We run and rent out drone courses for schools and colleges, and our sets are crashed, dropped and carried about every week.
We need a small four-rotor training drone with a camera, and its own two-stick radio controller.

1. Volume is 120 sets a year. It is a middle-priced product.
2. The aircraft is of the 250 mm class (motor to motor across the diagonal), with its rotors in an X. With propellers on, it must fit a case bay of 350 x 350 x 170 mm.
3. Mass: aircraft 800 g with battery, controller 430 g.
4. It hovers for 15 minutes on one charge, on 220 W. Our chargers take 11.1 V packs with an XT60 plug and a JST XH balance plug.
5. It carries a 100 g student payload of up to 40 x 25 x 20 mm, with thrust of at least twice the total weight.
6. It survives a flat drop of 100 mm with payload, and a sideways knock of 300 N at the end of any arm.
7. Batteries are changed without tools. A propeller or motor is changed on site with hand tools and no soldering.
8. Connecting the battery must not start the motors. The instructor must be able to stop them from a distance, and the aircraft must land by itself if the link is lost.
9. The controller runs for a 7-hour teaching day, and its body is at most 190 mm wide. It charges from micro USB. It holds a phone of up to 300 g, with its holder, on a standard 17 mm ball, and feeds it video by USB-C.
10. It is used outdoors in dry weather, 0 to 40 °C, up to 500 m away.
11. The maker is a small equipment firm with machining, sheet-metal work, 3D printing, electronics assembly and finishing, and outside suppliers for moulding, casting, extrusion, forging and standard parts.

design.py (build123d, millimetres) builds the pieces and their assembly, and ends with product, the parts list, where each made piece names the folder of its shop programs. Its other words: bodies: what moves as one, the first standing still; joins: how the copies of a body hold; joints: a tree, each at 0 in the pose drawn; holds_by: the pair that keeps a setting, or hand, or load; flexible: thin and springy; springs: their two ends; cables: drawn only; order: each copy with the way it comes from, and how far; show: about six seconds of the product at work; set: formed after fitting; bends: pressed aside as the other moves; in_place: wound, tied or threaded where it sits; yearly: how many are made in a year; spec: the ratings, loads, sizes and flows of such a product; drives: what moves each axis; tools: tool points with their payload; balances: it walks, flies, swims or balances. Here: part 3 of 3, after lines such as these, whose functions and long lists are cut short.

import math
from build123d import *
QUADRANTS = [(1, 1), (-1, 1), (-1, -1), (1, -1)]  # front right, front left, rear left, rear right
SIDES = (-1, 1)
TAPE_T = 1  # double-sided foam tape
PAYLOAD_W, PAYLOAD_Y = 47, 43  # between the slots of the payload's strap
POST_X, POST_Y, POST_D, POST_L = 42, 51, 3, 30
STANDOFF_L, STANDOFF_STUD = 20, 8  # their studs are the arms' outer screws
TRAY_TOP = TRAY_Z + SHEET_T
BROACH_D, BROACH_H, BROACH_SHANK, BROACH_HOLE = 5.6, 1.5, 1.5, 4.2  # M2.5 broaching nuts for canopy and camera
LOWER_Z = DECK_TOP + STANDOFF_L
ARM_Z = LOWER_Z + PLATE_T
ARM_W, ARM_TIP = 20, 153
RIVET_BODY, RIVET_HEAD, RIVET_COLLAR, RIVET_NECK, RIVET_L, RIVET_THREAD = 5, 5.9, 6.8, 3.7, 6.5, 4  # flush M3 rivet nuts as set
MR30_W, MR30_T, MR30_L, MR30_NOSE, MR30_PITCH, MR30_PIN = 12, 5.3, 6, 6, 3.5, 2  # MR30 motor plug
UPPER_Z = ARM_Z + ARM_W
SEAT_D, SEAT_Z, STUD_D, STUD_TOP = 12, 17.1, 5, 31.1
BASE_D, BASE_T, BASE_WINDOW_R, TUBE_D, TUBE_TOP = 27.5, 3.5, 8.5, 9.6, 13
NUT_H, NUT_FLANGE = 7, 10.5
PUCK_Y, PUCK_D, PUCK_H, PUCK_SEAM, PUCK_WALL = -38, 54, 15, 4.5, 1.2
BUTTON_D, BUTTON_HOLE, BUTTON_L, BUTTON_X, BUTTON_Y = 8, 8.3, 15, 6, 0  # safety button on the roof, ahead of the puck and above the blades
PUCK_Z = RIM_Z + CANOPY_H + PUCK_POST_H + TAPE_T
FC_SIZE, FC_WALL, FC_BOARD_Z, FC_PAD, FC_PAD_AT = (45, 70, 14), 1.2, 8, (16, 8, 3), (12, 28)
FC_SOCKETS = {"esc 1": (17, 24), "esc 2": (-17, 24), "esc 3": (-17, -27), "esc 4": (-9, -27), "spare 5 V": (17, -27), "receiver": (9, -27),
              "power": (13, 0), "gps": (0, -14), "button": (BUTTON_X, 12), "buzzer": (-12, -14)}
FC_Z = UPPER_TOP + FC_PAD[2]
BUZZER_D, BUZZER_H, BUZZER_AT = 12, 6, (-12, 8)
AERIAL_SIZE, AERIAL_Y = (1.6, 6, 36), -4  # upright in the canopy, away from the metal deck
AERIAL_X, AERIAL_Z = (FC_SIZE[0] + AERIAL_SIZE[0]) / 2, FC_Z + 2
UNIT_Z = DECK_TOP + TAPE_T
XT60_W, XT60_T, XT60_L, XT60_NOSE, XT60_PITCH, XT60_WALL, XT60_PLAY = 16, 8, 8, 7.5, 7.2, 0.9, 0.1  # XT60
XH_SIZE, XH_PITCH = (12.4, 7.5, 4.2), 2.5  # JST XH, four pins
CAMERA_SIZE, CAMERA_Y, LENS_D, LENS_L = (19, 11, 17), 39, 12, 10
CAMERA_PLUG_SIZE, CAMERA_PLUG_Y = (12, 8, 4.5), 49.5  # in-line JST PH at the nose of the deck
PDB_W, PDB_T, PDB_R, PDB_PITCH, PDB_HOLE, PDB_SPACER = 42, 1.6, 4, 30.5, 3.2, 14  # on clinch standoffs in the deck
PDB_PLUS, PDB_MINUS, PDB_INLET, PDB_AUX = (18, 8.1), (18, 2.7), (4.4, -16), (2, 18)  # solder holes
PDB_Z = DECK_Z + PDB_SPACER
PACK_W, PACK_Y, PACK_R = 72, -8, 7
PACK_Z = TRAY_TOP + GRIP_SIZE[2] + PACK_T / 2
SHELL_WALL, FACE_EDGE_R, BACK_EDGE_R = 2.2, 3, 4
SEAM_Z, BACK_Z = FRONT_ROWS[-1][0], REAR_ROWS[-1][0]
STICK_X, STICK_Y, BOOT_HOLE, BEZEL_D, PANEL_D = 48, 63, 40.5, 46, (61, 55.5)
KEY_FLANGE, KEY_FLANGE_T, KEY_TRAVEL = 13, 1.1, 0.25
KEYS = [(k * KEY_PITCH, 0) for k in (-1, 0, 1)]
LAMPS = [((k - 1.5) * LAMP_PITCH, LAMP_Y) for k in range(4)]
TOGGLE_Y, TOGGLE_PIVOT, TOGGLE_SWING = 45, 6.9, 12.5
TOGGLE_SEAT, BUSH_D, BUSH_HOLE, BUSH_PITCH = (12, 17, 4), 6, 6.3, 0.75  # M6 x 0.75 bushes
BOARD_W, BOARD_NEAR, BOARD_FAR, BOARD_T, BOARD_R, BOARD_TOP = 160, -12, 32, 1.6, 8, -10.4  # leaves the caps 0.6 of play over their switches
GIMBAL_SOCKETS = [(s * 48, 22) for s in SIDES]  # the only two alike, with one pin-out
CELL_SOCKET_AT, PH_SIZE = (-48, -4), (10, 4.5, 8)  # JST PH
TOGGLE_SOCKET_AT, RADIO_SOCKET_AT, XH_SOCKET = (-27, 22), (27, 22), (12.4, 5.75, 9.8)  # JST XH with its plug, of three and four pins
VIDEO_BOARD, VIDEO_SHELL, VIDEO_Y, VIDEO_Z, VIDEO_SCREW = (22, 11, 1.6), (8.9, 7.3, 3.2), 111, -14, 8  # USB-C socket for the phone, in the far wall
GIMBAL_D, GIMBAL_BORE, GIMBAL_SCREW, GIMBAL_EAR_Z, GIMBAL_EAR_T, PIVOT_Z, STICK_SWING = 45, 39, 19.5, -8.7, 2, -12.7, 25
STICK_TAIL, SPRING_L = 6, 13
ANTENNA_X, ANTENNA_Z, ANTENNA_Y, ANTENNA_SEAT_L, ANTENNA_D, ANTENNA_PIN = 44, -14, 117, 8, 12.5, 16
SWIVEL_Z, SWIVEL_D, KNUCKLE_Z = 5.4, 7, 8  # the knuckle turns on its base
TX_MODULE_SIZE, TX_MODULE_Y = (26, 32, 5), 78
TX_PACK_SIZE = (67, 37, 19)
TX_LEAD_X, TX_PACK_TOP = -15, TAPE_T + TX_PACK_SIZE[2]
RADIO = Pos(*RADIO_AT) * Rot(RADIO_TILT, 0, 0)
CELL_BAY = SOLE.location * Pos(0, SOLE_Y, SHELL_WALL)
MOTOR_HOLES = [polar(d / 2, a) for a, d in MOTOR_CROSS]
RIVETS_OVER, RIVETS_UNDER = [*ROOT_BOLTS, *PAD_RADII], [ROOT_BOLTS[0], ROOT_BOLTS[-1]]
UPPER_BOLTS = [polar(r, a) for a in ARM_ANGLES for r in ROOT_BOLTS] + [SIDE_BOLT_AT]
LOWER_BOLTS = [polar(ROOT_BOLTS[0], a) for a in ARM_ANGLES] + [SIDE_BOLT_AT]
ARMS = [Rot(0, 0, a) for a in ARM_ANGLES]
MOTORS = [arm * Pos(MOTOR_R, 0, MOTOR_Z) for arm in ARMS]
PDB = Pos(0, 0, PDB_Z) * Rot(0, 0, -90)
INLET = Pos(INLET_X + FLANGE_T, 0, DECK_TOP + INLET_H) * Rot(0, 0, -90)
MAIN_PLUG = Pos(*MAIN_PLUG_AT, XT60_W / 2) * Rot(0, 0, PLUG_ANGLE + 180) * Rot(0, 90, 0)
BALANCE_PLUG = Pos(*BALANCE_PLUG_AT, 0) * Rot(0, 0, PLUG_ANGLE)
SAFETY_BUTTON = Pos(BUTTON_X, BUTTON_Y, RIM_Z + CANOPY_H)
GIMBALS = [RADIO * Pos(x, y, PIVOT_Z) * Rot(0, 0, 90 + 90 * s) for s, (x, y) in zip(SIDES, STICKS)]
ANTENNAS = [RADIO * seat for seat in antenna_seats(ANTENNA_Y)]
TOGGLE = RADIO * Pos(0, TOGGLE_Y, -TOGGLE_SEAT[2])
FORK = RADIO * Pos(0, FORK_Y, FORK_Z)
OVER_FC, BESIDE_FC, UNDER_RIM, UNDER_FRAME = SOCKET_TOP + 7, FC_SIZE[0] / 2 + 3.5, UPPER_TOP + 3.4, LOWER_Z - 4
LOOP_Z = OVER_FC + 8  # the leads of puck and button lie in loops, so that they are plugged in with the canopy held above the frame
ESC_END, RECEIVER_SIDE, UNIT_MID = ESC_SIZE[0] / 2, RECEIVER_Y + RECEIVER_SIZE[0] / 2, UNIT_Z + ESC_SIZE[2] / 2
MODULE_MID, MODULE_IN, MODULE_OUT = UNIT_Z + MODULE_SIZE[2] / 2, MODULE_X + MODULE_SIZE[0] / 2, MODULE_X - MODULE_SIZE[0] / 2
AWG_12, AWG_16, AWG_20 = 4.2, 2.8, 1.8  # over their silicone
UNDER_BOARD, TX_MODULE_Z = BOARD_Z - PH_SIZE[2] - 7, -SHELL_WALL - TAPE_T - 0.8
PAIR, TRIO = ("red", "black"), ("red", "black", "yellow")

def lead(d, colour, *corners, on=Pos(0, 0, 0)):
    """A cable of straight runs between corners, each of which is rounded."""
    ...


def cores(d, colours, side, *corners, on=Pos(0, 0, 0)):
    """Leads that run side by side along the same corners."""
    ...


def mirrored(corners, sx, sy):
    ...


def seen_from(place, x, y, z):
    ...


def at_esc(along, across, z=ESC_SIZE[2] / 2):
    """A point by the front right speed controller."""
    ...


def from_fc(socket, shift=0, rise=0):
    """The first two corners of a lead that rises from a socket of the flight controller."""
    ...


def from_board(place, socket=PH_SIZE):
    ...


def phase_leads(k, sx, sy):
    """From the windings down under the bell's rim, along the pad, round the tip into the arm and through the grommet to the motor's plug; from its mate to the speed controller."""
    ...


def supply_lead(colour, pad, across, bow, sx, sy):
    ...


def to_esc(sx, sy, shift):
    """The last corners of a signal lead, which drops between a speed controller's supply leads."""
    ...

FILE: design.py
def signal_leads(colour, s):
    """One core of each speed controller's signal pair; s sets the cores side by side."""
    x = BESIDE_FC + s
    return [
        lead(1.2, colour, *from_fc("esc 1", s), (x, 7, OVER_FC), (x, 7, UNDER_FRAME), (x, 22, UNDER_FRAME + s), *to_esc(1, 1, s)),
        lead(1.2, colour, *from_fc("esc 2", s), (-BESIDE_FC, 34 + s, OVER_FC), (-BESIDE_FC, 34 + s, UNDER_RIM), (-36 - s, 32 + s, UNDER_RIM), (-36 - s, 20 - s, UNDER_RIM),
             (-x, 14, UNDER_RIM), (-x, 6, UNDER_RIM), (-x, 6, UNDER_FRAME), (-x, 22, UNDER_FRAME + s), *to_esc(-1, 1, s)),
        lead(1.2, colour, *from_fc("esc 3", s), (-BESIDE_FC, -34 - s, OVER_FC), (-BESIDE_FC, -34 - s, UNDER_RIM), (-36 - s, -40, UNDER_RIM), (-35 - s, -54 - s, UNDER_RIM - 2),
             (-25, -55 - s, ARM_Z + 9), (-12 - s, -46, ARM_Z + 8), (-12 - s, -34, ARM_Z + 6), (-12 - s, -34, UNDER_FRAME), *to_esc(-1, -1, s)),
        lead(1.2, colour, *from_fc("esc 4", s), (-19 + s, -42, OVER_FC), (-19 + s, -42, UNDER_RIM), (-29 + s, -45 + s, UNDER_RIM), (-30 + s, -56, UNDER_RIM - 2),
             (-19, -54 - s, ARM_Z + 12), (6 + s, -44, ARM_Z + 8), (12 + s, -34, ARM_Z + 6), (12 + s, -34, UNDER_FRAME), *to_esc(1, -1, s))]


def battery_leads(colour, s):
    """Pack to main plug; panel socket to power module; power module to distribution board."""
    pole, y, pad = s * XT60_PITCH / 2, PACK_Y - 24 + 2.5 * s, seen_from(PDB, s * PDB_INLET[0], PDB_INLET[1], 0)
    return [
        lead(AWG_12, colour, (PACK_W / 2, y, PACK_Z), (PACK_W / 2 + 16, y, PACK_Z), (100, y - 1, XT60_W / 2 - pole),
             seen_from(MAIN_PLUG, pole, 2 * XT60_L + 20, 0), seen_from(MAIN_PLUG, pole, 2 * XT60_L, 0)),
        lead(AWG_12, colour, seen_from(INLET, pole, -XT60_L - XT60_NOSE, 0), (MODULE_IN, -pole, MODULE_MID)),
        lead(AWG_12, colour, (MODULE_OUT, pad[1], MODULE_MID), (MODULE_OUT - 7, pad[1], MODULE_MID), pad)]


def balance_lead(colour, k):
    pin, y = XH_PITCH * (k - 1.5), PACK_Y - 12 - 1.5 * k
    return lead(1.3, colour, (PACK_W / 2, y, PACK_Z), (PACK_W / 2 + 14, y, PACK_Z), seen_from(BALANCE_PLUG, pin * 0.6, -72, 3),
                seen_from(BALANCE_PLUG, pin, -XH_SIZE[1] / 2, XH_SIZE[2] / 2))


def aerial_lead(s):
    return lead(1.1, "grey", (s * 9, RECEIVER_SIDE, UNIT_MID), (s * 8, RECEIVER_SIDE + 5, UNIT_MID), (s * 6, RECEIVER_SIDE + 5, ARM_Z + 9), (s * 4, -20, ARM_Z + 9),
                (s * 17, AERIAL_Y - 2, ARM_Z + 9), (s * AERIAL_X, AERIAL_Y, ARM_Z + 9), (s * AERIAL_X, AERIAL_Y, AERIAL_Z))


# Rails of the aircraft
#   11.1 V (12.6 full): pack with its 60 A slow fuse > 12 AWG pair > XT60 plug and panel socket, the main isolator > power module > 12 AWG pair
#     > distribution board > four 16 AWG pairs > four 30 A speed controllers > MR30 plugs > three 20 AWG phase leads to each motor.
#     It carries 20 A in hover, 75 A at full throttle (4 x 18.8 A, 0.07 N m at each shaft) and 96 A for tenths of a second while all rotors speed up (4 x 24 A, 0.1 N m).
#     The flight controller reads the power module's shunt, and after 5 s holds the sum to 60 A, the lasting rating of plug and fuse; that still gives 2 kg of thrust.
#     The fuse bears 96 A for over 10 s and opens on a short circuit; no electronic cut-off lies in the motors' path.
#     The pack is charged through the same plug and its balance plug. Everything soldered lies on the deck; motors and deck come off at their plugs.
#     Rotor position is read from back-EMF, and the speed controllers brake electrically.
#   5.3 V, 3 A: power module > sleeved six-core lead, with volts and amperes > flight controller > GPS puck, buzzer and safety button.
#   5 V, 2 A spare: rear right speed controller > red lead > the flight controller's output rail; it returns by the signal pair's black core.
#   5 V, 0.4 A: 2 A fuse and regulator on the distribution board > pair > receiver > three cores, with video > in-line plug > camera.
#   Signals: flight controller > yellow and black pair > each speed controller; two aerials > U.FL plugs > receiver > thin black lead, with telemetry > flight controller.
#   The safety button blocks all four motor outputs until it is pressed, and the motors then wait for the sticks' arming command.
#   Button B of the controller stops them from afar; loss of the radio link or a low pack starts a landing.
# Rails of the controller
#   3.7 V, 0.4 A: pack > pair and thermistor core > 1.5 A fuse and power switch on the main board > four cores > radio module > two coaxial leads > antennas.
#   5 V, 1 A: micro USB > charger, which reads the thermistor and lights the first or last light pipe > pack, in about 5 h.
#   3.3 V, 50 mA: regulator on the main board > processor, lamps, sounder, buttons, toggle (three cores) and the gimbals' sensors (four cores each).
#   Plugs on the main board: pack JST PH of three pins, gimbals PH of four, toggle JST XH of three, radio module XH of four.
#   Video and telemetry: radio module > four cores > USB-C socket > the phone on the ball mount.
CABLES = [
    *[cable for sx, sy in QUADRANTS for k in (-1, 0, 1) for cable in phase_leads(k, sx, sy)],
    *[supply_lead(*core, sx, sy) for sx, sy in QUADRANTS for core in (("red", PDB_PLUS, 4.5, -0.5), ("black", PDB_MINUS, -4.5, 0))],
    *signal_leads("yellow", 0.7), *signal_leads("black", -0.7),
    *battery_leads("red", 1), *battery_leads("black", -1),
    *[balance_lead(colour, k) for k, colour in enumerate(("red", "black", "black", "black"))],
    lead(2.2, "red", *from_fc("spare 5 V", rise=2), (21, -42, OVER_FC + 2), (21, -42, UNDER_RIM - 1), (31, -55, UNDER_RIM - 1), (30, -55, ARM_Z + 4),
         (31, -64, UNIT_Z + 8), *mirrored([at_esc(ESC_END, -6.3, 3.6)], 1, -1)),
    lead(1.2, "black", *from_fc("receiver"), (14, -43, OVER_FC), (14, -43, UNDER_RIM), (25, -57, UNDER_RIM), (25, -56, ARM_Z + 6), (14, -57, LOWER_Z - 2), (-3, -55, LOWER_Z - 3),
         (-8, -44, LOWER_Z - 7), (3.5, RECEIVER_SIDE + 8, LOWER_Z - 7), (3.5, RECEIVER_SIDE + 8, UNIT_MID), (3.5, RECEIVER_SIDE, UNIT_MID)),
    lead(2, "black", *from_fc("power", rise=2), (BESIDE_FC + 0.5, 0, OVER_FC + 2), (BESIDE_FC + 0.5, 0, UPPER_Z - 4), (BESIDE_FC + 5, 0, ARM_Z + 3),
         (BESIDE_FC + 5, 0, MODULE_MID + 2.4), (MODULE_IN, 0, MODULE_MID + 2.4)),
    lead(2, "black", *from_fc("gps", rise=5), (-3, 2, LOOP_Z), (-3, 28, LOOP_Z), (-18, 28, LOOP_Z + 3), (-18, -10, LOOP_Z + 3), (0, -26, LOOP_Z + 3), (0, PUCK_Y, LOOP_Z + 3),
         (0, PUCK_Y, PUCK_Z + PUCK_WALL + 2.5)),
    *cores(1, TRIO, (1, 0, 0), *from_fc("button", rise=-2), (BUTTON_X, 36, OVER_FC - 2), (BUTTON_X, 36, LOOP_Z + 5), (BUTTON_X, BUTTON_Y + 10, LOOP_Z + 5),
           (BUTTON_X, BUTTON_Y + 10, OVER_FC + 2), (BUTTON_X, BUTTON_Y, OVER_FC + 2), seen_from(SAFETY_BUTTON, 0, 0, -BUTTON_L)),
    *cores(1, PAIR, (1, 0, 0), *from_fc("buzzer"), (BUZZER_AT[0], BUZZER_AT[1] - 11, FC_Z + FC_SIZE[2] + 3), (BUZZER_AT[0], BUZZER_AT[1] - BUZZER_D / 2, FC_Z + FC_SIZE[2] + 3)),
    *[lead(1.2, colour, seen_from(PDB, s * PDB_AUX[0], PDB_AUX[1], 0), (PDB_AUX[1] - 4, -s * PDB_AUX[0], PDB_Z - 1.4), (s * 0.7, -7, PDB_Z - 1.4), (s * 0.7, -12, PDB_Z - 1.4),
           (s * 0.7, -19, UNIT_MID), (s * 0.7, RECEIVER_SIDE, UNIT_MID))
      for s, colour in zip(SIDES, PAIR)],
    lead(1.8, "black", (3, CAMERA_Y - CAMERA_SIZE[1] / 2, ARM_Z + 6), (3, 25, ARM_Z + 6), (3, 25, UNDER_FRAME - 3), (14, 40, UNIT_MID + 3), (14, CAMERA_PLUG_Y, UNIT_MID),
         (CAMERA_PLUG_SIZE[0] / 2, CAMERA_PLUG_Y, UNIT_MID)),
    lead(1.8, "black", (-CAMERA_PLUG_SIZE[0] / 2, CAMERA_PLUG_Y, UNIT_MID), (-13, CAMERA_PLUG_Y, UNIT_MID), (-13, 40, UNIT_MID), (-5, 31, UNIT_Z + 0.2), (-5, -26, UNIT_Z + 0.2),
         (-5, RECEIVER_SIDE + 2, UNIT_MID), (-5, RECEIVER_SIDE, UNIT_MID)),
    *[aerial_lead(s) for s in SIDES],
    *[core for s, socket in zip(SIDES, GIMBAL_SOCKETS) for core in cores(
        1, (*TRIO, "white"), (1, 0, 0), *from_board(socket), (s * 24, STICK_Y - 20, UNDER_BOARD), (s * 24, STICK_Y, UNDER_BOARD),
        (s * 24, STICK_Y, PIVOT_Z - 6), on=RADIO)],
    *cores(1, TRIO, (0, 1, 0), *from_board(TOGGLE_SOCKET_AT, XH_SOCKET), (0, TOGGLE_Y, UNDER_BOARD), (0, TOGGLE_Y, -TOGGLE_SEAT[2] - 13.9), on=RADIO),
    *cores(1, (*TRIO, "white"), (1, 0, 0), *from_board(RADIO_SOCKET_AT, XH_SOCKET), (12, 40, UNDER_BOARD), (9, TX_MODULE_Y - 26, TX_MODULE_Z),
           (9, TX_MODULE_Y - TX_MODULE_SIZE[1] / 2, TX_MODULE_Z), on=RADIO),

    *cores(1.4, (*PAIR, "white"), (1, 0, 0), *from_board(CELL_SOCKET_AT), (-20, 26, BACK_Z + 7), seen_from(CELL_BAY, TX_LEAD_X, -TX_PACK_SIZE[1] / 2 - 7, 12),
           seen_from(CELL_BAY, TX_LEAD_X, -TX_PACK_SIZE[1] / 2, TAPE_T + TX_PACK_SIZE[2] / 2), on=RADIO),
    lead(2, "black", (0, TX_MODULE_Y + 6, -SHELL_WALL - TAPE_T - TX_MODULE_SIZE[2]), (0, TX_MODULE_Y + 6, UNDER_BOARD), (0, VIDEO_Y, UNDER_BOARD),
         (0, VIDEO_Y, VIDEO_Z - VIDEO_BOARD[2] - PH_SIZE[2] / 2), on=RADIO),
    *[lead(1.1, "grey", (s * TX_MODULE_SIZE[0] / 2, TX_MODULE_Y + 13, TX_MODULE_Z), (s * 18, TX_MODULE_Y + 14, TX_MODULE_Z - 1),
           (s * 32, TX_MODULE_Y + 16, ANTENNA_Z), (s * ANTENNA_X, TX_MODULE_Y + 16, ANTENNA_Z),
           (s * ANTENNA_X, ANTENNA_Y - ANTENNA_SEAT_L - 4, ANTENNA_Z), on=RADIO) for s in SIDES],
]


# Product

def named(piece, *numbers):
    return [f"{piece}-{n}" for n in numbers]


def upto(piece, last, first=1):
    return named(piece, *range(first, last + 1))


def point(place):
    return list(place.position)


def way(place, x, y, z):
    return list((place * Pos(x, y, z)).position - place.position)


def made(folder, material, finish):
    return {"folder": folder, "material": material, "finish": finish}


def bought(name, material, finish, grams, *threads):
    return {"bought": name, "material": material, "finish": finish, "grams": grams, **({"threads": list(threads)} if threads else {})}


def thread(male, d, pitch, start, stop, left=False):
    return {"male": male, "d": d, "pitch": pitch, "from": list(start), "to": list(stop), **({"left": True} if left else {})}


def put(names, direction, travel=30):
    return {"put": [names] if isinstance(names, str) else names, "from": list(direction), "travel": travel}


MOTOR = "brushless outrunner motor 2205, 2300 KV, 16.8 V 25 A"
ESC = "brushless speed controller 30 A, 2 to 4 cells, 5 V 2 A output"
FLIGHT_CONTROLLER = "cased flight controller 5 V 1 W, with gyroscope, accelerometer and barometer"
GPS = "GPS and compass puck M8N, 5 V"
BATTERY = "lithium-ion battery 3S 11.1 V 5 Ah, tabless 21700 power cells of 90 A (150 A for 2 s), copper links, balance lead, 60 A slow fuse as its protection"
POWER_MODULE = "power module 60 A (120 A for 60 s), 5.3 V 3 A output"
MAIN_XT60, PANEL_XT60 = "XT60 plug on the battery's lead, 60 A (100 A for 10 s)", "XT60 panel socket with ears, holes 25 apart, 60 A (100 A for 10 s)"
PAD_BOLT_SET = "socket cap screw M3 x 10 with captive washer and locking patch"
RADIO_RECEIVER = "radio receiver 2.4 GHz with video link, 5 V"
GIMBAL = "self-centring two-axis stick gimbal with dust boot and Hall sensors, 3.3 V"
ANTENNA = "antenna 2.4 GHz 3 dBi on a friction hinge and swivel, flatted bush M6 x 0.75"
TOGGLE_SWITCH = "miniature three-position mode switch with bat lever, bush M6 x 0.75, 30 V 1 A"
KEY_SWITCH = "tactile switch 6 x 6 x 5, surface mount, 3.5 N"
PRINTED, LAMINATE = ("PA12", "#2a2b2e plastic"), ("FR4", "black")
WHITE_SHEET, SHELL = ("aluminium 6061-T6", "#d9dbd8 paint"), ("PA12", "#3c3c3e plastic")
RIVETS = len(RIVETS_OVER + RIVETS_UNDER)  # in each arm
ROTOR_NAMES = ["front right rotor", "front left rotor", "rear left rotor", "rear right rotor"]
ROTOR_TOPS = [("Propeller CCW-1", "Silver nut-1"), ("Propeller CW-1", "Black nut-1"), ("Propeller CCW-2", "Silver nut-2"), ("Propeller CW-2", "Black nut-2")]
HANDS = {1: "left", 2: "right"}
KEY_NAMES = {1: "button A", 2: "power button", 3: "button B"}
BOARD_SOCKETS = [*upto("Board socket", len(GIMBAL_SOCKETS)), "Toggle socket-1", "Radio socket-1", "Cell socket-1"]
ROTOR_RPM = 21000  # at 11.1 V and the rated torque, with the propeller on
ABOVE, BELOW = (0, 0, 1), (0, 0, -1)
FACE, BACK = way(RADIO, 0, 0, 1), way(RADIO, 0, 0, -1)
FAR, NEAR, ACROSS = way(RADIO, 0, 1, 0), way(RADIO, 0, -1, 0), (1, 0, 0)


def motor_pieces(prefix, left):
    """The parts of one of the two motor articles; left: the hand of its propeller stud."""
    name = f"{MOTOR}, {'clockwise, left' if left else 'anticlockwise, right'}-hand stud M5"
    return {
        f"{prefix} base": bought(name, "aluminium 7075", "#8e1b38 paint", 3.6, *[thread(False, 3, 0.5, (x, y, 0), (x, y, BASE_T)) for x, y in MOTOR_HOLES]),
        f"{prefix} stator": bought(name, "silicon steel", "steel", 4.8),
        f"{prefix} windings": bought(name, "copper", "copper", 5),
        f"{prefix} bearing outer": bought(name, "bearing steel", "steel", 0.6),
        f"{prefix} bearing inner": bought(name, "bearing steel", "steel", 0.2),
        f"{prefix} bell": bought(name, "aluminium and steel", "black anodised", 7.4),
        f"{prefix} magnets": bought(name, "neodymium", "nickel plated", 4),
        f"{prefix} shaft": bought(name, "steel", "steel", 2, thread(True, STUD_D, 0.8, (0, 0, SEAT_Z + 3), (0, 0, STUD_TOP), left)),
        f"{prefix} clip": bought(name, "spring steel", "blackened steel", 0.04)}


def motor_parts(n, parts, bearing=None):
    """Copies in the motor of rotor n; the even rotors turn clockwise."""
    prefix, k = "Motor" if n % 2 else "CW motor", (n + 1) // 2
    return [f"{prefix} {part}-{k}" for part in parts] + (named(f"{prefix} bearing {bearing}", 2 * k - 1, 2 * k) if bearing else [])


def motor_fixed(n):
    return motor_parts(n, ("base", "stator", "windings"), "outer")


def motor_turning(n):
    return motor_parts(n, ("bell", "magnets", "shaft", "clip"), "inner")


def gimbal_parts(n):
    return [f"Stick boot-{n}", *[f"Gimbal {part}-{n}" for part in ("frame", "frame sensor", "cradle", "cradle sensor", "stick", "stick end", "spring")]]


def arm_steps(n):
    """An arm is built aside with its motor, and is screwed to the lower plate before it is let go."""
    rivets = upto("Rivet nut", RIVETS * n, RIVETS * (n - 1) + 1)
    return [
        {"group": f"arm {n}", "steps": [
            {"put": [f"Arm-{n}"]}, put(rivets[:len(RIVETS_OVER)], ABOVE), put(rivets[len(RIVETS_OVER):], BELOW),
            {"group": f"motor {n}", "steps": [{"put": [f"Motor pad-{n}"]}, put(motor_fixed(n) + motor_turning(n), ABOVE), put(upto("Motor screw", 4 * n, 4 * n - 3), BELOW)]},
            put(f"@motor {n}", ABOVE), *[put([f"Pad bolt-{k}", f"Pad washer-{k}"], ABOVE) for k in (2 * n - 1, 2 * n)],
            put(f"Grommet-{n}", BELOW),  # it goes round the leads once their plug has passed the bare hole
            put(f"Plug tape-{n}", BELOW), put(f"Motor plug-{n}", BELOW)]},
        put(f"@arm {n}", ABOVE), put([f"Frame bolt-{n}", f"Standoff-{n}"], BELOW)]


def stick_moves(forward, across):
    return {f"{hand} stick {axis}": s * angle for s, hand in zip(SIDES, HANDS.values()) for axis, angle in (("forward", forward), ("across", across))}


def rotor_turns(turns):
    return {name: 360 * turns * (-1) ** k for k, name in enumerate(ROTOR_NAMES)}


product = {
    "name": "Educational 250 mm quadcopter with radio controller",
    "yearly": 120,
    "pieces": {
        "Lower plate": made("lower_plate", *LAMINATE),
        "Upper plate": made("upper_plate", *LAMINATE),
        "Arm": made("arm", "aluminium 6063-T6", "#f1efe8 paint"),
        "Motor pad": made("motor_pad", "phenolic laminate", "#2a2b2e plastic"),  # it neither creeps under the motor screws nor softens at the motor's 90 C
        "Canopy": made("canopy", *PRINTED),
        "Camera bracket": made("camera_bracket", *PRINTED),
        "Inlet bracket": made("inlet_bracket", *PRINTED),
        "Landing foot": made("landing_foot", "rubber", "black rubber"),
        "Deck": made("deck", *WHITE_SHEET),
        "Tray": made("tray", *WHITE_SHEET),
        "Grip pad": made("grip_pad", "rubber", "black rubber"),
        "Distribution board": made("distribution_board", "FR4", "black"),
        "Front shell": made("front_shell", *SHELL),
        "Rear shell": made("rear_shell", *SHELL),
        "Ball arm": made("ball_arm", *PRINTED),
        "Button cap": made("button_cap", "aluminium 6061-T6", "aluminium"),
        "Main board": made("main_board", "FR4", "green"),
        **motor_pieces("Motor", left=False),
        **motor_pieces("CW motor", left=True),
        "Propeller CCW": bought("propeller 5.1 x 4.5 inch, two blades, anticlockwise", "PC", "#dc3c55 plastic", 3.4),
        "Propeller CW": bought("propeller 5.1 x 4.5 inch, two blades, clockwise", "PC", "#dc3c55 plastic", 3.4),
        "Silver nut": bought("flanged propeller lock nut M5, right-hand", "aluminium", "aluminium", 0.7, thread(False, STUD_D, 0.8, (0, 0, 0), (0, 0, NUT_H))),
        "Black nut": bought("flanged propeller lock nut M5, left-hand", "aluminium", "black anodised", 0.7, thread(False, STUD_D, 0.8, (0, 0, 0), (0, 0, NUT_H), left=True)),
        "Motor plug": bought("MR30 keyed plug, three pins, 30 A", "nylon and brass", "black plastic", 0.9),
        "Speed controller plug": bought("MR30 keyed socket, three contacts, 30 A", "nylon and brass", "black plastic", 0.9),
        "Camera plug": bought("in-line JST PH socket with its keyed plug, three pins", "nylon", "white plastic", 0.4),
        "Speed controller sleeve": bought(ESC, "polyolefin", "black plastic", 0.6),
        "Speed controller board": bought(ESC, "FR4 and copper", "#1d2a22 plastic", 6),
        "Receiver sleeve": bought(RADIO_RECEIVER, "polyolefin", "black plastic", 0.7),
        "Receiver board": bought(RADIO_RECEIVER, "FR4 and copper", "green plastic", 7),
        "Receiver aerial": bought("self-adhesive board aerial 2.4 GHz, 36 x 6, with coaxial lead", "FR4 and copper", "black plastic", 0.7),
        "Power module sleeve": bought(POWER_MODULE, "polyolefin", "black plastic", 0.7),
        "Power module board": bought(POWER_MODULE, "FR4 and copper", "green plastic", 7),
        "Power module socket": bought(PANEL_XT60, "nylon", "#f2c718 plastic", 1.5),
        "Power module pin": bought(PANEL_XT60, "brass", "gold plated", 1.1),
        "Main plug": bought(MAIN_XT60, "nylon", "#f2c718 plastic", 1),
        "Main plug contact": bought(MAIN_XT60, "brass", "gold plated", 1.2),
        "Main plug boot": bought(MAIN_XT60, "polyolefin", "black plastic", 0.4),
        "Balance plug": bought("JST XH balance plug, four pins", "nylon", "white plastic", 0.4),
        "Battery wrap": bought(BATTERY, "PVC sleeve", "#1b1e24 plastic", 5),
        "Battery end": bought(BATTERY, "fibre board", "#1b1e24 plastic", 2),
        "Battery cells": bought(BATTERY, "steel cans", "grey paint", 215),
        "Battery strap": {**bought("hook-and-loop battery strap 15 x 250", "fabric", "black fabric", 2.5), "flexible": True},
        "Long strap": {**bought("hook-and-loop battery strap 15 x 250", "fabric", "black fabric", 2.5), "flexible": True},
        "Payload strap": {**bought("hook-and-loop strap 15 x 200", "fabric", "black fabric", 2), "flexible": True},
        "Flight controller case": bought(FLIGHT_CONTROLLER, "ABS", "black plastic", 12),
        "Flight controller board": bought(FLIGHT_CONTROLLER, "FR4 and copper", "#3b2a6b plastic", 16),
        "Flight controller socket": bought(FLIGHT_CONTROLLER, "nylon", "white plastic", 0.3),
        "Damping pad": bought("self-adhesive damping foam 16 x 8 x 3", "foam", "black foam", 0.1),
        "Foam tape": bought("double-sided foam tape 24 x 12 x 1", "foam", "white foam", 0.1),
        "Module tape": bought("double-sided foam tape 24 x 20 x 1", "foam", "white foam", 0.1),
        "Plug tape": bought("double-sided foam tape 12 x 10 x 1", "foam", "black foam", 0.04),
        "Pack pad": bought("self-adhesive foam pad 20 x 7 x 2", "foam", "black foam", 0.05),
        "Controller tape": bought("double-sided foam tape 24 x 12 x 1", "foam", "white foam", 0.1),
        "Tape strip": bought("foam tape 46 x 9 x 1.5, with its liner", "foam", "white foam", 0.2),
        "Puck tape": bought("double-sided foam ring 30 x 12 x 1", "foam", "black foam", 0.1),
        "Puck base": bought(GPS, "ABS", "#26272a plastic", 3.5),
        "Puck cover": bought(GPS, "ABS", "#26272a plastic", 4),
        "Puck board": bought(GPS, "FR4 and copper", "green plastic", 7),
        "Puck antenna": bought(GPS, "ceramic", "#c9b79c plastic", 10),
        "Buzzer": bought("piezo buzzer 12 x 6, 5 V, with lead", "ABS", "black plastic", 1),
        "Safety button": bought("safety push button M8 with lamp, 3.3 V", "PC", "black plastic", 2, thread(True, BUTTON_D, 0.75, (0, 0, -10), (0, 0, 0))),
        "Safety button nut": bought("panel nut M8 x 0.75", "nylon", "black plastic", 0.1, thread(False, BUTTON_D, 0.75, (0, 0, 0), (0, 0, 2))),
        "Camera": bought("colour camera 19 x 17 x 21, 5 V", "ABS and glass", "black plastic", 8,
                         *[thread(False, 2, 0.4, (s * CAMERA_SIZE[0] / 2, 0, 0), (s * (CAMERA_SIZE[0] / 2 - 5), 0, 0)) for s in SIDES]),
        "Grommet": bought("slit rubber grommet for a 14 mm hole, 14 x 10, 1 mm panel", "rubber", "black rubber", 0.75),
        "Rivet nut": {**bought("blind rivet nut M3, small countersunk head, sheet 0.5-1.5, aluminium", "aluminium", "aluminium", 0.25,
                               thread(False, 3, 0.5, (0, 0, RIVET_THREAD - RIVET_L), (0, 0, -RIVET_L))), "set": True},
        "Plate spacer": bought("aluminium round spacer M3 x 20, threaded, outside 5", "aluminium", "black anodised", 0.7, thread(False, 3, 0.5, (0, 0, 0), (0, 0, ARM_W))),
        "Standoff": bought("male-female hexagon standoff M3 x 20 + 8, 5.5 across flats, steel", "steel", "zinc steel", 4,
                           thread(False, 3, 0.5, (0, 0, 0), (0, 0, STANDOFF_L / 2)),
                           thread(True, 3, 0.5, (0, 0, STANDOFF_L), (0, 0, STANDOFF_L + STANDOFF_STUD))),  # with threadlocker
        "Board spacer": {"bought": f"STANDOFF M3x{PDB_SPACER}"},
        "Frame bolt": bought("flanged button head screw M3 x 8, ISO 7380-2, with locking patch", "stainless steel", "stainless steel", 0.7, thread(True, 3, 0.5, (0, 0, 0), (0, 0, -8))),
        "Pad bolt": bought(PAD_BOLT_SET, "steel", "blackened steel", 0.9, thread(True, 3, 0.5, (0, 0, -1), (0, 0, -10))),
        "Pad washer": bought(PAD_BOLT_SET, "steel", "zinc steel", 0.12),
        "Motor screw": {"bought": "ISO10642 M3x6"},  # with a locking patch
        "Board bolt": {"bought": "ISO7380 M3x6"},  # with a locking patch
        "Bracket screw": {"bought": "ISO4762 M2.5x8", "finish": "blackened steel"},  # with a locking patch
        "Standoff screw": bought("socket screw M3 x 8, ultra-low head 6 x 0.8, with locking patch", "steel", "blackened steel", 0.6, thread(True, 3, 0.5, (0, 0, 0), (0, 0, -8))),
        "Inlet screw": {"bought": "TAPPING 2.9x9.5"},
        "Camera screw": {"bought": "ISO4762 M2x6"},  # with a locking patch
        "Tray post": {"bought": f"ISO7380 M3x{POST_L}", "finish": "zinc steel"},  # class 10.9, with threadlocker in its clinch nut
        "Post nut": bought("flanged nylon-insert nut M3, 5.5 across flats", "steel", "zinc steel", 0.6, thread(False, POST_D, 0.5, (0, 0, 0), (0, 0, 3))),
        "Clinch nut": {"bought": "CLINCH M3"},
        "Broaching nut": bought("knurled broaching nut M2.5 for laminate of 1.6", "steel", "tinned", 0.3, thread(False, 2.5, 0.45, (0, 0, -BROACH_SHANK), (0, 0, BROACH_H))),
        "Canopy screw": {"bought": "ISO4762 M2.5x8", "finish": "blackened steel"},  # with a locking patch
        "Shell screw": {"bought": "TAPPING 2.9x9.5"},
        "Gimbal screw": {"bought": "TAPPING 2.2x6.5"},
        "Board screw": {"bought": "TAPPING 2.2x6.5"},
        "Clamp screw": {"bought": "ISO7380 M4x20", "finish": "stainless steel"},
        "Clamp nut": {"bought": "ISO4032 M4", "finish": "stainless steel"},
        "Stick boot": bought(GIMBAL, "silicone", "black rubber", 2),
        "Gimbal frame": bought(GIMBAL, "PA6-GF30", "black plastic", 14),
        "Gimbal frame sensor": bought(GIMBAL, "PBT", "#2f6f3e plastic", 1.5),
        "Gimbal cradle": bought(GIMBAL, "PA6-GF30", "black plastic", 4),
        "Gimbal cradle sensor": bought(GIMBAL, "PBT", "#2f6f3e plastic", 1.5),
        "Gimbal stick": bought(GIMBAL, "steel", "steel", 5),
        "Gimbal stick end": bought(GIMBAL, "aluminium", "black anodised", 1),
        "Gimbal spring": bought(GIMBAL, "spring steel", "steel", 0.3),
        "Toggle body": bought(TOGGLE_SWITCH, "brass and thermoset plastic", "nickel plated", 3.3, thread(True, BUSH_D, BUSH_PITCH, (0, 0, 0.5), (0, 0, 9))),
        "Toggle lever": bought(TOGGLE_SWITCH, "brass", "chrome", 0.9),
        "Toggle nut": bought("round dress nut M6 x 0.75", "brass", "chrome", 0.9, thread(False, BUSH_D, BUSH_PITCH, (0, 0, 0), (0, 0, 2.2))),
        "Key switch": bought(KEY_SWITCH, "pa6", "black plastic", 0.25),
        "Key plunger": bought(KEY_SWITCH, "pom", "grey plastic", 0.034),
        "Board socket": bought("JST PH socket with its keyed plug, four pins", "nylon", "white plastic", 0.4),
        "Cell socket": bought("JST PH socket with its keyed plug, three pins", "nylon", "white plastic", 0.3),
        "Toggle socket": bought("JST XH socket with its keyed plug, three pins", "nylon", "white plastic", 0.5),
        "Radio socket": bought("JST XH socket with its keyed plug, four pins", "nylon", "white plastic", 0.6),
        "Light pipe": bought("light pipe 3 x 9 with a frosted tip of 2, rear mount", "PC", "clear", 0.06),
        "Video socket": bought("USB-C socket on a board 22 x 11, with a keyed four-pin socket", "FR4 and tinplate", "tinned", 2),
        "Radio module": bought("radio module 2.4 GHz 100 mW with video receiver and USB output for video and telemetry, 3.7 V", "FR4 and tinplate", "tinned", 6),
        "Controller pack": bought("lithium-ion battery 1S2P 3.7 V 4 Ah, 18650 cells, with protection and thermistor", "cells in PVC sleeve", "blue plastic", 92),
        "Antenna base": bought(ANTENNA, "brass and TPE", "#23262c plastic", 4.5, thread(True, BUSH_D, BUSH_PITCH, (0, 0, -ANTENNA_SEAT_L - 4), (0, 0, -1))),
        "Antenna knuckle": bought(ANTENNA, "brass and TPE", "#23262c plastic", 1.5),
        "Antenna whip": bought(ANTENNA, "brass and TPE", "#23262c plastic", 9),
        "Antenna nut": bought("panel nut M6 x 0.75", "brass", "brass", 0.5, thread(False, BUSH_D, BUSH_PITCH, (0, 0, 0), (0, 0, 2))),
    },
    "bodies": {
        "frame": ["Lower plate-1"],
        **{name: [*motor_turning(n), *top] for n, (name, top) in enumerate(zip(ROTOR_NAMES, ROTOR_TOPS), 1)},
        **{f"{hand} cradle": [f"Gimbal cradle-{n}", f"Gimbal cradle sensor-{n}"] for n, hand in HANDS.items()},
        **{f"{hand} stick": [f"Gimbal stick-{n}", f"Gimbal stick end-{n}"] for n, hand in HANDS.items()},
        **{f"{hand} knuckle": [f"Antenna knuckle-{n}"] for n, hand in HANDS.items()},
        **{f"{hand} antenna": [f"Antenna whip-{n}"] for n, hand in HANDS.items()},
        **{name: [f"Button cap-{n}", f"Key plunger-{n}"] for n, name in KEY_NAMES.items()},
        "toggle": ["Toggle lever-1"],
        "ball arm": ["Ball arm-1"],
    },
    "joins": [
        *[[nut, "Tray-1", "press"] for nut in upto("Clinch nut", 4)],
        *[[spacer, "Deck-1", "press"] for spacer in upto("Board spacer", 4)],
        *[[nut, "Upper plate-1", "press"] for nut in upto("Broaching nut", 4)],
        *[[nut, "Lower plate-1", "press"] for nut in named("Broaching nut", 5, 6)],
        *[[f"Rivet nut-{k + 1}", f"Arm-{k // RIVETS + 1}", "stake"] for k in range(4 * RIVETS)],
        *[[f"Plug tape-{n}", other, "glue"] for n in range(1, 5) for other in (f"Arm-{n}", f"Motor plug-{n}")],
        *[[f"Speed controller plug-{n}", f"Motor plug-{n}", "press"] for n in range(1, 5)],  # the pins are slit and sprung, and pull out by hand
        ["Plug tape-5", "Deck-1", "glue"], ["Plug tape-5", "Camera plug-1", "glue"],
        *[[f"Foam tape-{n}", other, "glue"] for n, unit in enumerate([*upto("Speed controller sleeve", 4), "Receiver sleeve-1"], 1) for other in (unit, "Deck-1")],
        ["Module tape-1", "Power module sleeve-1", "glue"], ["Module tape-1", "Deck-1", "glue"],
        *[[strip, "Receiver sleeve-1", "glue"] for strip in upto("Tape strip", 2)],
        *[[pad, other, "glue"] for pad in upto("Damping pad", 4) for other in ("Upper plate-1", "Flight controller case-1")],
        *[[part, "Flight controller case-1", "glue"] for part in ("Buzzer-1", *upto("Receiver aerial", 2))],
        ["Puck tape-1", "Canopy-1", "glue"], ["Puck tape-1", "Puck base-1", "glue"],
        *[[rubber, "Tray-1", "glue"] for rubber in ("Grip pad-1", *upto("Landing foot", 4))],
        *[[band, other, "tie"] for band in ("Battery strap-1", "Long strap-1") for other in ("Tray-1", "Battery wrap-1")],  # drawn tight and closed by hook and loop
        ["Payload strap-1", "Tray-1", "tie"],
        *[[pipe, "Front shell-1", "glue"] for pipe in upto("Light pipe", len(LAMPS))],  # which also seals its hole
        *[[pad, "Controller pack-1", "glue"] for pad in upto("Pack pad", 2)],
        ["Controller tape-1", "Front shell-1", "glue"], ["Controller tape-1", "Radio module-1", "glue"],
        *[[tape, other, "glue"] for tape in named("Controller tape", 2, 3) for other in ("Rear shell-1", "Controller pack-1")],
        *[[part, "Main board-1", "solder"] for part in upto("Key switch", len(KEYS)) + BOARD_SOCKETS],
    ],
    "joints": [
        *[{"name": name, "type": "hinge", "on": "frame", "moves": name, "at": point(motor), "axis": ABOVE} for name, motor in zip(ROTOR_NAMES, MOTORS)],
        *[{"name": f"{hand} stick forward", "type": "hinge", "on": "frame", "moves": f"{hand} cradle", "at": point(gimbal), "axis": ACROSS, "range": [-STICK_SWING, STICK_SWING]}
          for hand, gimbal in zip(HANDS.values(), GIMBALS)],
        *[{"name": f"{hand} stick across", "type": "hinge", "on": f"{hand} cradle", "moves": f"{hand} stick", "at": point(gimbal), "axis": FAR,
           "range": [-STICK_SWING, STICK_SWING]}
          for hand, gimbal in zip(HANDS.values(), GIMBALS)],
        *[{"name": f"{hand} antenna swivel", "type": "hinge", "on": "frame", "moves": f"{hand} knuckle", "at": point(antenna * Pos(0, 0, SWIVEL_Z)), "axis": FAR,
           "holds_by": [f"Antenna base-{n}", f"Antenna knuckle-{n}"]} for (n, hand), antenna in zip(HANDS.items(), ANTENNAS)],
        *[{"name": f"{hand} antenna", "type": "hinge", "on": f"{hand} knuckle", "moves": f"{hand} antenna", "at": point(antenna * Pos(0, 0, ANTENNA_PIN)), "axis": ACROSS,
           "range": [0, 90], "holds_by": [f"Antenna knuckle-{n}", f"Antenna whip-{n}"]} for (n, hand), antenna in zip(HANDS.items(), ANTENNAS)],
        *[{"name": name, "type": "slide", "on": "frame", "moves": name, "at": point(RADIO * Pos(*KEYS[n - 1], BOARD_TOP)), "axis": BACK, "range": [0, KEY_TRAVEL],
           "holds_by": [f"Key switch-{n}", f"Key plunger-{n}"]} for n, name in KEY_NAMES.items()],
        {"name": "toggle", "type": "hinge", "on": "frame", "moves": "toggle", "at": point(TOGGLE * Pos(0, 0, TOGGLE_PIVOT)), "axis": ACROSS, "range": [-TOGGLE_SWING, TOGGLE_SWING],
         "holds_by": ["Toggle body-1", "Toggle lever-1"]},
        {"name": "ball arm", "type": "hinge", "on": "frame", "moves": "ball arm", "at": point(FORK), "axis": ACROSS, "range": [-92, 108],
         "holds_by": ["Front shell-1", "Ball arm-1"]},  # the clamp screw closes the prongs' play
    ],
    "drives": [{"joint": name, "by": motor_parts(n, ("stator", "bell")), "rated": 0.07, "peak": 0.1, "speed": ROTOR_RPM * 360 / 60} for n, name in enumerate(ROTOR_NAMES, 1)],
    "tools": [{"on": "Tray-1", "at": [0, PAYLOAD_Y, TRAY_TOP], "payload_kg": 0.1}],
    "balances": True,
    "bends": [[f"Stick boot-{n}", f"Gimbal {part}-{n}"] for n in HANDS for part in ("stick", "stick end")],
    "springs": [{"copy": f"Gimbal spring-{n}", "from": ["frame", point(gimbal * Pos(0, 0, -STICK_TAIL - SPRING_L))],
                 "to": [f"{hand} stick", point(gimbal * Pos(0, 0, -STICK_TAIL))]}
                for (n, hand), gimbal in zip(HANDS.items(), GIMBALS)],
    "cables": CABLES,
    "order": [
        {"put": ["Lower plate-1"]},
        put(named("Broaching nut", 5, 6), BELOW),
        {"group": "camera", "steps": [{"put": ["Camera bracket-1"]}, put("Camera-1", ABOVE), put("Camera screw-1", (-1, 0, 0)), put("Camera screw-2", ACROSS)]},
        put("@camera", ABOVE), put(upto("Bracket screw", 2), ABOVE),
        *[step for n in range(1, 5) for step in arm_steps(n)],
        put("Plate spacer-1", ABOVE), put(f"Frame bolt-{len(LOWER_BOLTS)}", BELOW),
        {"group": "upper plate", "steps": [{"put": ["Upper plate-1"]}, put(upto("Broaching nut", 4), BELOW), put("Canopy screw-4", BELOW)]},
        put("@upper plate", ABOVE, 50), put(upto("Frame bolt", len(LOWER_BOLTS + UPPER_BOLTS), len(LOWER_BOLTS) + 1), ABOVE),
        {"group": "deck", "steps": [  # socket, power module, distribution board, speed controllers and receiver are soldered into one loom before they are laid on it
            {"put": ["Deck-1"]}, put(upto("Board spacer", 4), BELOW), put("Inlet bracket-1", ABOVE), put(upto("Inlet screw", 2), BELOW),
            put([*upto("Foam tape", 5), "Module tape-1", "Plug tape-5"], ABOVE),
            put(["Power module sleeve-1", "Power module board-1"], ABOVE),
            put(["Power module socket-1", *upto("Power module pin", 2)], ABOVE), put(named("Inlet screw", 3, 4), ACROSS),
            *[put([f"Speed controller sleeve-{n}", f"Speed controller board-{n}"], ABOVE) for n in range(1, 5)],
            put(["Receiver sleeve-1", "Receiver board-1"], ABOVE), put(upto("Tape strip", 2), ABOVE), put("Camera plug-1", ABOVE),
            put("Distribution board-1", ABOVE), put(upto("Board bolt", 4), ABOVE),
            put(upto("Tray post", 4), ABOVE, 40), put(upto("Post nut", 4), BELOW, 40),
            {"group": "tray", "steps": [
                {"put": ["Tray-1"]}, put(upto("Clinch nut", 4), BELOW), put(upto("Landing foot", 4), BELOW), put("Grip pad-1", ABOVE),
                {"put": ["Payload strap-1"], "in_place": "wound"}]},
            put("@tray", BELOW)]},  # the posts are turned into the tray while their nuts are still slack
        put("@deck", BELOW, 40), put(upto("Standoff screw", 4), BELOW, 50),
        *[{"put": [f"Speed controller plug-{n}"], "path": [way(arm, -MR30_NOSE - 1, 0, 0), way(arm, 0, 40, 0)]} for n, arm in enumerate(ARMS, 1)],
        put(upto("Damping pad", 4), ABOVE),
        put(["Flight controller case-1", "Flight controller board-1", *upto("Flight controller socket", len(FC_SOCKETS))], ABOVE), put("Buzzer-1", ABOVE),
        put("Receiver aerial-1", (-1, 0, 0)), put("Receiver aerial-2", ACROSS),
        {"group": "canopy", "steps": [
            {"put": ["Canopy-1"]}, put("Safety button-1", ABOVE), put("Safety button nut-1", BELOW, 60),
            put("Puck tape-1", ABOVE), put(["Puck base-1", "Puck cover-1", "Puck board-1", "Puck antenna-1"], ABOVE)]},
        put("@canopy", ABOVE, 50), put(upto("Canopy screw", 3), ABOVE, 60),  # the leads of puck and button are plugged in before it is lowered
        put([top[0] for top in ROTOR_TOPS], ABOVE), put([top[1] for top in ROTOR_TOPS], ABOVE),
        put(["Battery wrap-1", "Battery cells-1", *upto("Battery end", 2)], (-1, 0, 0), 110),  # leads first, between the left posts
        {"put": ["Battery strap-1"], "in_place": "wound"}, {"put": ["Long strap-1"], "in_place": "wound"},
        put(["Main plug-1", "Main plug boot-1", *upto("Main plug contact", 2)], ACROSS), put("Balance plug-1", ACROSS),
        {"group": "controller", "steps": [
            {"put": ["Front shell-1"]}, *[put(gimbal_parts(n), BACK, 60) for n in HANDS], put(upto("Gimbal screw", 8), BACK),
            put(["Toggle body-1", "Toggle lever-1"], BACK, 50), put("Toggle nut-1", FACE),
            put(upto("Button cap", len(KEYS)), BACK), put(upto("Light pipe", len(LAMPS)), BACK),
            {"group": "main board", "steps": [
                {"put": ["Main board-1"]}, *[put([f"Key switch-{n}", f"Key plunger-{n}"], FACE) for n in KEY_NAMES],
                put(BOARD_SOCKETS, BACK)]},
            put("@main board", BACK), put(upto("Board screw", 4), BACK),
            put("Controller tape-1", BACK, 50), put("Radio module-1", BACK, 50), put("Video socket-1", BACK), put(named("Board screw", 5, 6), BACK),
            *[put([f"Antenna base-{n}", f"Antenna knuckle-{n}", f"Antenna whip-{n}"], FAR) for n in HANDS], put(upto("Antenna nut", 2), NEAR, 8),
            {"group": "back", "steps": [{"put": ["Rear shell-1"]}, put(named("Controller tape", 2, 3), ABOVE, 50),
                                        put("Controller pack-1", ABOVE, 50), put(upto("Pack pad", 2), ABOVE, 50)]},
            put("@back", BACK, 40), put(upto("Shell screw", 4), BACK, 50),
            put("Ball arm-1", FACE), put("Clamp screw-1", (-1, 0, 0)), put("Clamp nut-1", ACROSS, 15)]},
        put("@controller", (-1, 0, 0), 40),
    ],
    "show": [
        {"move": {"power button": KEY_TRAVEL, "toggle": TOGGLE_SWING}, "seconds": 0.5},
        {"move": {"power button": 0, **stick_moves(20, -20), **rotor_turns(1)}, "seconds": 1.2},
        {"move": {**stick_moves(-STICK_SWING, 0), **rotor_turns(5)}, "seconds": 1.5, "steady": True},
        {"move": {**stick_moves(0, STICK_SWING), **rotor_turns(10)}, "seconds": 1.5, "steady": True},
        {"move": {**stick_moves(0, 0), **rotor_turns(13), "toggle": 0}, "seconds": 1.3},
    ],
    "spec": {"grams": 800 + 430, "volts": 11.1, "watts": 220, "run_hours": 0.25},
}
